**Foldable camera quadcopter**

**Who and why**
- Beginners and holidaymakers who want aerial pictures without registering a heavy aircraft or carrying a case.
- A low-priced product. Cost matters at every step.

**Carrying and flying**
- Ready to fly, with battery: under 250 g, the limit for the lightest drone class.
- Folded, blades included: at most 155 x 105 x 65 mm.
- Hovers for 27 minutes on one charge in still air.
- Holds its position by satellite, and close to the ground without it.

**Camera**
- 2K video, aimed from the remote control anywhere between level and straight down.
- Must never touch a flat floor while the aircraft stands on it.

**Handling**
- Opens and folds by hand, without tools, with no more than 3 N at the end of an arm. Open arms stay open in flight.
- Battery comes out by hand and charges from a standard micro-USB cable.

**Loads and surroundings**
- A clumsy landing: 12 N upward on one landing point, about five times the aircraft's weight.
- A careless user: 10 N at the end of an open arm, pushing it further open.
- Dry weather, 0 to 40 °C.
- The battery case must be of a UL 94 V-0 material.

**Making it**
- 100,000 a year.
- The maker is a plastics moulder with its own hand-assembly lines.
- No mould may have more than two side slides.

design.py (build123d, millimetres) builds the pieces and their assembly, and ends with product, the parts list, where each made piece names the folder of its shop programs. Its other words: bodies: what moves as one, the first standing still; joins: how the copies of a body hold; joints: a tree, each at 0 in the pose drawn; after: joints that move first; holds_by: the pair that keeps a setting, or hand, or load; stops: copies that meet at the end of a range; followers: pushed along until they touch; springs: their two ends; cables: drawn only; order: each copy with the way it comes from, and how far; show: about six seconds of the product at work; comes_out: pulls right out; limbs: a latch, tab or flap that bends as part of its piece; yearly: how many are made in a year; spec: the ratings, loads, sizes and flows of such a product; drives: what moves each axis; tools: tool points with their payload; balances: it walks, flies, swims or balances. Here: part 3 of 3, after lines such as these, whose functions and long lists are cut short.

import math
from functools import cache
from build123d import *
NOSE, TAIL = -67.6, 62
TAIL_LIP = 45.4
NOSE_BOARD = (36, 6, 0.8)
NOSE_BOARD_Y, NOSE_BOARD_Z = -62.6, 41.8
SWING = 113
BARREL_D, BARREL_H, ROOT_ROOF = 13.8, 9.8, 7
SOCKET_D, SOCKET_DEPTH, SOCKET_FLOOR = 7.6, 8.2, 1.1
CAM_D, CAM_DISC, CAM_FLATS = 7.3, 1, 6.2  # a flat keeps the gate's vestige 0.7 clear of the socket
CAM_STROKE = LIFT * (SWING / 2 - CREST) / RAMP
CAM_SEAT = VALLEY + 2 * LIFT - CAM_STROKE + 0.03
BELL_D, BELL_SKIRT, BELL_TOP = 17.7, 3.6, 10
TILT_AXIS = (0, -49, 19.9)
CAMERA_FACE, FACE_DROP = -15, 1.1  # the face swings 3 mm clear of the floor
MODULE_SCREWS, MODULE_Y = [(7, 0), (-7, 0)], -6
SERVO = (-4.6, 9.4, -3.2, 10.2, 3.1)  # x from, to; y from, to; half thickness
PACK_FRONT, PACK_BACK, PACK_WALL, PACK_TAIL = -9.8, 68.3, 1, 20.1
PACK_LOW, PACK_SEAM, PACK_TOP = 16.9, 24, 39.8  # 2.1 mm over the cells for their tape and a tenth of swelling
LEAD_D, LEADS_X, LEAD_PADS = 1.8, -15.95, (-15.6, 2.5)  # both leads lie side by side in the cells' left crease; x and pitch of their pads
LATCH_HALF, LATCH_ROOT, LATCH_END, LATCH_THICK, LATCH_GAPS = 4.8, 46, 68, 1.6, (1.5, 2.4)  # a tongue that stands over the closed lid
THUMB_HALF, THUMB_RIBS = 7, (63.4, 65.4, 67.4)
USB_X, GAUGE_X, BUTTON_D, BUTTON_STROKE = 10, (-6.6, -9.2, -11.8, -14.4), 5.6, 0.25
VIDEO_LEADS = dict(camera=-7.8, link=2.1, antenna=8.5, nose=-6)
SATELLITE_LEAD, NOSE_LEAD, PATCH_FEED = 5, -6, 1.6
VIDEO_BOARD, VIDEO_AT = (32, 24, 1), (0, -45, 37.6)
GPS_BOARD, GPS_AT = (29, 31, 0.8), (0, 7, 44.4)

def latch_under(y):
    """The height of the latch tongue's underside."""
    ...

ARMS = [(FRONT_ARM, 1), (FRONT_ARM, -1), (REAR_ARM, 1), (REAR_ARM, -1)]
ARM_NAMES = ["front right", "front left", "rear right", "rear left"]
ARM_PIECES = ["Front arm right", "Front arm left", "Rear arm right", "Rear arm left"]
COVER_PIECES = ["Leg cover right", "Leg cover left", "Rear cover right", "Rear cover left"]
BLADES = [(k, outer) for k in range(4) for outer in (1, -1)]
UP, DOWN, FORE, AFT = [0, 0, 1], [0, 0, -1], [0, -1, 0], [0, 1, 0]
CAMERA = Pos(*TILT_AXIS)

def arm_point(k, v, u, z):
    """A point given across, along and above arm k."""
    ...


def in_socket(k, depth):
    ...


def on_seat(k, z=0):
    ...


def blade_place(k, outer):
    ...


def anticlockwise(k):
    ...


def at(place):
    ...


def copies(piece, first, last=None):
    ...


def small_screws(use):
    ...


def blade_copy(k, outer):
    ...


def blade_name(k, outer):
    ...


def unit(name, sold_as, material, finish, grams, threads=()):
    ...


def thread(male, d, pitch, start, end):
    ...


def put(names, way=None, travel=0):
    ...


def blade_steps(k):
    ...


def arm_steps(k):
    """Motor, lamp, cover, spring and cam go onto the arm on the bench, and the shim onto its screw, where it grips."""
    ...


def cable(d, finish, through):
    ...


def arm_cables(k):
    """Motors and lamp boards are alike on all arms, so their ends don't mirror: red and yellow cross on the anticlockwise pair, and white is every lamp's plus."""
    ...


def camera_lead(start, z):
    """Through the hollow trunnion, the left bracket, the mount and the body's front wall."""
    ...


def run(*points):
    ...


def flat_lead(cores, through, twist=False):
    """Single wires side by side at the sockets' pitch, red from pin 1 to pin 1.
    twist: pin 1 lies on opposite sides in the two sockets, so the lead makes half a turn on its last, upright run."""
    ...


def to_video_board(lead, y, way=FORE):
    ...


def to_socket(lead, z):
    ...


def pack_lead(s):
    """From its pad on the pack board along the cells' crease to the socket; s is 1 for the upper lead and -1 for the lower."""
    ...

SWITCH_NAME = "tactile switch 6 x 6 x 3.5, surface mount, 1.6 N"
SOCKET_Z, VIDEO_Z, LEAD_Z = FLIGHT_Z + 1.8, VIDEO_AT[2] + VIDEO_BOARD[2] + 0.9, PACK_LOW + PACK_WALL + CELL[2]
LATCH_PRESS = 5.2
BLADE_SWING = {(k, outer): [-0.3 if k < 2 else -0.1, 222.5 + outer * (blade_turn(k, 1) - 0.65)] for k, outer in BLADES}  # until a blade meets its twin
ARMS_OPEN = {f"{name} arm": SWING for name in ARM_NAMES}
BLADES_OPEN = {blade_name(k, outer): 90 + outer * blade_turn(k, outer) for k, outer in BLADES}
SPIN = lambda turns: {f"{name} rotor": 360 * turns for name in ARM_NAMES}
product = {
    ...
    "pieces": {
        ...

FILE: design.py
        **unit("Video chip", "camera processor SigmaStar SSC337 with its memory, QFN-88, 0.8 W", "epoxy", "black plastic", 0.25),
        **unit("Radio module", "Wi-Fi module BL-M8811CU2, RTL8811CU, 5 GHz, USB, 3.3 V, 0.7 W", "FR4", "nickel", 0.5),
        **unit("Heat pad", "thermal pad 9 x 9 x 1.5, adhesive, 3 W/mK", "silicone", "#7fb2d8 rubber", 0.36),
        **unit("Patch antenna", "ceramic patch antenna 18 x 18 x 4, GPS and GLONASS", "ceramic", "#d9b99b plastic", 5.5),
        **unit("Antenna", "printed meander dipole antenna 32 x 3.5 x 0.6, 2.4 and 5 GHz, with coax lead", "FR4", "green plastic", 0.35),
        **unit("Cell", "lithium polymer pouch cell 943261, 3.7 V, 2200 mAh, 10 C, solder tabs", "foil pouch, lithium polymer", "silver foil", 37.5),
        **unit("Pack socket", "battery blade socket, 4 ways, 2 x 15 A, nylon UL 94 V-0", "PA6-GF30", "black plastic", 1.1),
        **unit("Battery plug", "battery blade plug, 4 ways, 2 x 15 A, for a board", "PA6-GF30", "black plastic", 1.3),
        **unit("Switch body", SWITCH_NAME, "PA6", "black plastic", 0.25), **unit("Switch plunger", SWITCH_NAME, "acetal (POM)", "grey plastic", 0.025),
        **unit("Hinge shim", "ptfe washer 3.5 x 7.5 x 0.5", "ptfe", "white plastic", 0.04),
        **unit("Damper screw", "thread-forming screw 1.4 x 4, washer head 5.5, cross recess PH00", "steel", "blackened steel", 0.19, [thread(True, 1.4, -0.63, (0, 0, 0), (0, 0, -4))]),
        "Hinge insert": {"bought": "INSERT M2.5x4"},
        "Motor screw": {"bought": "ISO7045 M1.6x3"},
        "Small screw": {"bought": "TAPPING 1.4x4", "finish": "blackened steel"},
        "Large screw": {"bought": "TAPPING 1.7x5", "finish": "blackened steel"},
    },
    "bodies": {
        "frame": ["Main body-1"],
        **{f"{name} arm": [f"{ARM_PIECES[k]}-1", f"{COVER_PIECES[k]}-1", *(f"{piece}-{k + 1}" for piece in ("Motor base", "Motor stator", "Lamp lens", "Lamp board", "Hinge spring")),
                           *copies("Motor bearing", 2 * k + 1, 2 * k + 2), *copies("Motor screw", 3 * k + 1, 3 * k + 3), *small_screws("arm covers")[2 * k:2 * k + 2],
                           *([f"Leg pad-{k + 1}", f"Antenna-{k + 1}", small_screws("legs")[k]] if k < 2 else [])] for k, name in enumerate(ARM_NAMES)},
        **{f"{name} cam": [f"Hinge cam-{k + 1}"] for k, name in enumerate(ARM_NAMES)},
        **{f"{name} rotor": [f"Motor bell-{k + 1}", f"Motor magnets-{k + 1}", *copies("Blade screw", 2 * k + 1, 2 * k + 2)] for k, name in enumerate(ARM_NAMES)},
        **{blade_name(k, outer): [blade_copy(k, outer)] for k, outer in BLADES},
        "camera": ["Camera front-1", "Camera back-1", "Window-1", "Window trim-1", "Camera module-1", "Camera lens-1", "Servo case-1", *small_screws("camera module"), *small_screws("camera back")],
        "pack": ["Pack tray-1", "Pack lid-1", "Cell-1", "Cell-2", "Pack socket-1", "Pack board-1", "Switch body-1"],
        "button": ["Power button-1", "Switch plunger-1"],
    },
    "joins": [
        *[[f"Hinge insert-{n}", "Main body-1", "press"] for n in range(1, 5)],  # knurled inserts, pressed in hot
        *[[f"Hinge screw-{n}", f"Hinge insert-{n}", "glue"] for n in range(1, 5)],  # these three are thread locker, which lets go again
        *[[f"Blade screw-{n + 1}", f"Motor bell-{n // 2 + 1}", "glue"] for n in range(8)],
        *[[f"Motor screw-{n + 1}", f"Motor base-{n // 3 + 1}", "glue"] for n in range(12)],
        ["Cell-1", "Pack tray-1", "glue"], ["Cell-2", "Cell-1", "glue"],  # double-sided tape
        *[[f"Foot pad-{n}", "Belly cover-1", "glue"] for n in range(1, 5)],
        *[[f"{piece}-{k + 1}", f"{COVER_PIECES[k]}-1", "glue"] for k in range(4) for piece in ("Lamp lens", "Lamp board", "Leg pad", "Antenna")[:4 if k < 2 else 2]],
        ["Strip rim-1", "Light strip-1", "glue"], ["Camera lens-1", "Camera module-1", "glue"], ["Window-1", "Camera front-1", "glue"], ["Window trim-1", "Camera front-1", "glue"], ["Barometer foam-1", "Belly cover-1", "glue"],
        ["Battery plug-1", "Flight board-1", "solder"], ["Flow camera-1", "Flight board-1", "solder"], ["Video chip-1", "Video board-1", "solder"], ["Radio module-1", "Video board-1", "solder"],
        ["Patch antenna-1", "Satellite board-1", "solder"],
        ["Switch body-1", "Pack board-1", "solder"], ["Cell-1", "Pack board-1", "solder"], ["Cell-2", "Pack board-1", "solder"],
        ["Heat pad-1", "Video chip-1", "glue"],  # the pad's own tack
        ["Pack lid-1", "Pack tray-1", "weld"],  # ultrasonic, with the horn on the shallow tray, whose ridge melts into the seam
    ],
    "joints": [
        *[{"name": f"{name} arm", "type": "hinge", "on": "frame", "moves": f"{name} arm", "at": arm_point(k, 0, 0, BARREL_H / 2), "axis": [0, 0, -ARMS[k][0]["way"] * ARMS[k][1]], "range": [0, SWING],
           "holds_by": [f"Hinge cam-{k + 1}", "Main body-1"], **({"after": {f"{ARM_NAMES[k - 2]} arm": SWING}} if k > 1 else {})} for k, name in enumerate(ARM_NAMES)],
        *[{"name": f"{name} cam", "type": "slide", "on": f"{name} arm", "moves": f"{name} cam", "at": at(in_socket(k, CAM_SEAT)), "axis": [0, 0, ARMS[k][0]["way"]], "range": [-0.05, CAM_STROKE + 0.05]} for k, name in enumerate(ARM_NAMES)],
        *[{"name": f"{name} rotor", "type": "hinge", "on": f"{name} arm", "moves": f"{name} rotor", "at": at(on_seat(k, BELL_TOP / 2)), "axis": UP if anticlockwise(k) else DOWN,
           "after": {**ARMS_OPEN, **BLADES_OPEN}} for k, name in enumerate(ARM_NAMES)],
        *[{"name": blade_name(k, outer), "type": "hinge", "on": f"{ARM_NAMES[k]} rotor", "moves": blade_name(k, outer), "at": at(blade_place(k, outer) * Pos(0, 0, 1.5)),
           "axis": [0, 0, outer * ARMS[k][0]["way"] * ARMS[k][1]], "range": BLADE_SWING[k, outer], "after": ARMS_OPEN} for k, outer in BLADES],
        {"name": "camera tilt", "type": "hinge", "on": "frame", "moves": "camera", "at": list(TILT_AXIS), "axis": [1, 0, 0], "range": [0, 90]},
        {"name": "pack", "type": "slide", "on": "frame", "moves": "pack", "at": [0, TAIL, PACK_SEAM], "axis": AFT, "range": [0, 75], "comes_out": True, "after": {"latch": LATCH_PRESS},
         "holds_by": ["latch", "Main body-1"]},
        {"name": "power button", "type": "slide", "on": "pack", "moves": "button", "at": [0, PACK_BACK, PACK_SEAM], "axis": FORE, "range": [0, BUTTON_STROKE]},
    ],
    "limbs": [{"name": "latch", "of": "Pack lid-1", "box": [[-THUMB_HALF - 0.5, LATCH_ROOT + 1, PACK_TOP + 1.2], [THUMB_HALF + 0.5, LATCH_END + 0.5, TAIL_LIP]],
               "at": [0, LATCH_ROOT + 1, latch_under(LATCH_ROOT + 1) + LATCH_THICK / 2], "axis": [-1, 0, 0], "range": [0, LATCH_PRESS]}],
    "stops": [{"joint": f"{name} arm", "at": end, "between": [f"{ARM_PIECES[k]}-1", "Main body-1" if k < 2 else "Belly cover-1"]} for k, name in enumerate(ARM_NAMES) for end in (0, SWING)]
    + [{"joint": blade_name(k, outer), "at": end, "between": [blade_copy(k, outer), blade_copy(k, -outer)]} for k, outer in BLADES for end in BLADE_SWING[k, outer]],
    "followers": [{"joint": f"{name} cam", "between": [f"Hinge cam-{k + 1}", "Main body-1"], "toward": -1} for k, name in enumerate(ARM_NAMES)],
    "springs": [{"copy": f"Hinge spring-{k + 1}", "from": [f"{name} cam", at(in_socket(k, CAM_SEAT + CAM_DISC))], "to": [f"{name} arm", at(in_socket(k, SOCKET_DEPTH))]} for k, name in enumerate(ARM_NAMES)],
    # Rotors: 3.5 mN m an ampere, 3 A steady and 4.5 A at most, 15,000 rpm; they start softly, at 1 A until the blades have swung out. The servo is slowed to 30 degrees a second.
    "drives": [*[{"joint": f"{name} rotor", "by": [f"Motor base-{k + 1}", f"Motor bell-{k + 1}"], "rated": 0.0105, "peak": 0.0155, "speed": 90000} for k, name in enumerate(ARM_NAMES)],
               {"joint": "camera tilt", "by": ["Servo output-1", "Servo case-1"], "rated": 0.015, "peak": 0.03, "speed": 30}],
    "tools": [{"on": "Camera front-1", "at": at(CAMERA * Pos(0, CAMERA_FACE, 0)), "payload_kg": 0}],
    "balances": True,

    # Supply rails
    #   7.4 V, 4.6 A hovering, 13 A at the motors' rating, 19 A for seconds: two 22 A cells, the pack board's 20 A fuse, protector and power switch,
    #     two 18 AWG leads with PTFE insulation that run side by side to spare the compass, the blade socket and plug, the flight board's planes.
    #     The flight board measures the supply and lands at 6.6 V; the protector cuts off only at 2.25 V a cell, or at 30 to 40 A.
    #   Charging, 8.4 V, 0.5 A: from the pack's micro-USB socket, watched by a thermistor beside the cells and by the protector, which has a switch of its own for it.
    #   5 V, 1 A: step-down converter on the flight board, for the servo, the lamps and the video board, which makes its own 3.3, 1.8 and 0.9 V.
    #   3.3 V, 0.3 A: regulator on the flight board, for controller, inertial sensor, barometer, receiver, flow camera and satellite board.
    # Loads
    #   Each motor: its own sensorless 8 A driver on the flight board, by three 28 AWG wires through arm and hinge; no encoder, no brake.
    #   Arm lamps: two wires beside the phases. Antennas: a coax down each front leg, the left to the receiver, the right to the video board's radio module.
    #   Servo: a three-core lead, and camera module: a bundle of ten 36 AWG wires with twisted pairs, both through the left trunnion.
    #   Video board: four wires. Satellite board with compass: five, so that its 3.3 V plug goes into no 5 V socket. Nose lamps: two wires from the video board.
    #   Stop: the radio command raises the OFF input of all four drivers; the power button opens the pack's power switch.
    "cables": [
        *[lead for k in range(4) for lead in arm_cables(k)],
        cable(1, "black plastic", camera_lead([((-5.3, MODULE_Y + 0.8, 2.6), AFT)], 0.6) + run(((-12, -22.6, 26), (0.6, 0.1, 0.8)), ((-6.5, -23.5, 34), (0.2, -0.2, 0.9)), *to_video_board("camera", -29.5))),
        cable(0.9, "orange plastic", camera_lead([((SERVO[0], 0.2, -1), (-1, 0, 0))], -0.6) + run(((-14.5, -24.5, 22.5), (0.3, 0.5, 0.8)), ((-13.5, -22.5, 29), UP), ((-10.7, -20.3, 32.6), (0.79, 0.61, 0)), *to_socket("servo", 29))),
        *flat_lead(4, run(*to_video_board("link", -26, AFT)[::-1], *to_socket("video", 30)), twist=True),
        *flat_lead(5, run(((SATELLITE_LEAD, -7, GPS_AT[2] - 1.7), FORE), ((SATELLITE_LEAD + 0.5, -11.5, GPS_AT[2] - 1.7), FORE), *to_socket("satellite", 34)), twist=True),
        *flat_lead(2, run(((NOSE_LEAD, NOSE_BOARD_Y + NOSE_BOARD[2], 40), AFT), ((VIDEO_LEADS["nose"], VIDEO_AT[1] - 11, VIDEO_Z), AFT))),
        cable(LEAD_D, "black plastic", pack_lead(1)), cable(LEAD_D, "red plastic", pack_lead(-1)),
    ],
    "order": [
        *[step for k in range(4) for step in arm_steps(k)],
        {"group": "strip", "steps": [put("Light strip-1"), put("Strip rim-1", FORE, 6)]},
        {"group": "video", "steps": [put("Video board-1"), put("Video chip-1", UP, 5), put("Radio module-1", DOWN, 5), put("Heat pad-1", UP, 5)]},
        {"group": "satellite", "steps": [put("Satellite board-1"), put("Patch antenna-1", UP, 5)]},
        {"group": "flight", "steps": [put("Flight board-1"), put("Battery plug-1", UP, 5), put("Flow camera-1", DOWN, 5)]},
        {"group": "mount", "steps": [put("Camera mount-1"), *(put(name, AFT, 8) for name in copies("Damper", 1, 4))]},
        {"group": "back", "steps": [put("Camera back-1"), put(["Servo case-1", "Servo output-1"], FORE, 18)]},
        {"group": "camera", "steps": [put("Camera front-1"), put("Window-1", FORE, 5), put("Window trim-1", FORE, 5), put(["Camera module-1", "Camera lens-1"], AFT, 22),
                                      put(small_screws("camera module"), AFT, 12), put("@back", AFT, 10), put(small_screws("camera back"), AFT, 16)]},
        {"group": "belly", "steps": [put("Belly cover-1"), put("Barometer foam-1", UP, 12), put(copies("Foot pad", 1, 4), DOWN, 5)]},
        {"group": "cells", "steps": [put("Pack board-1"), put(["Switch body-1", "Switch plunger-1"], AFT, 5), put("Cell-1", FORE, 5), put("Cell-2", FORE, 65)]},
        {"group": "pack", "steps": [put("Pack tray-1"), put("@cells", UP, 20), put("Pack socket-1", UP, 22), put("Power button-1", UP, 18), put("Pack lid-1", UP, 22)]},
        put("Main body-1"), put(copies("Hinge insert", 1, 2), UP, 15), put(copies("Hinge insert", 3, 4), DOWN, 15),
        # Each arm is held with its socket's mouth up, so that spring and cam stay in: the body lies on its back for the front pair.
        put("@rear right arm", DOWN, 25), put("@rear right screw", DOWN, 20), put("@rear left arm", DOWN, 25), put("@rear left screw", DOWN, 20),
        put("@front right arm", UP, 50), put("@front right screw", UP, 20), put("@front left arm", UP, 50), put("@front left screw", UP, 20),
        put("@video", UP, 14), put(small_screws("video board"), UP, 12),
        put("@satellite", UP, 10), put(small_screws("satellite board"), UP, 10), put("Nose board-1", UP, 10), put("@strip", UP, 10),
        put("@mount", FORE, 40), put(copies("Damper screw", 1, 4), FORE, 40), put("@camera", FORE, 35), put(["Bracket right-1", "Bracket left-1"], FORE, 38), put(small_screws("brackets"), FORE, 20),
        # The flight board's three plugs go in before it does: the servo's lead has a loop for that, and the other two are plugged last at their upper ends.
        put("@flight", DOWN, 18), put(small_screws("flight board"), DOWN, 10), put("Heat spreader-1", UP, 10), put(small_screws("spreader"), UP, 10),
        put("Top shell-1", UP, 25), put(copies("Large screw", 1, 6), DOWN, 40), put("@belly", DOWN, 14), put(copies("Large screw", 7, 10), DOWN, 16),
        *blade_steps(0), *blade_steps(1),
        put("@pack", AFT, 80),
    ],
    "show": [
        {"move": {"front right arm": SWING, "front left arm": SWING}, "seconds": 1},
        {"move": {"rear right arm": SWING, "rear left arm": SWING}, "seconds": 1},
        {"light": True, "move": BLADES_OPEN, "seconds": 0.6},
        {"move": {**SPIN(4), "camera tilt": 90}, "seconds": 2, "steady": True},
        {"move": {**SPIN(8), "camera tilt": 0}, "seconds": 2, "steady": True},
    ],
    "spec": {"size": [None, 137, 57], "grams": 244, "volts": 7.4, "watts": 34, "run_hours": 0.45},
}
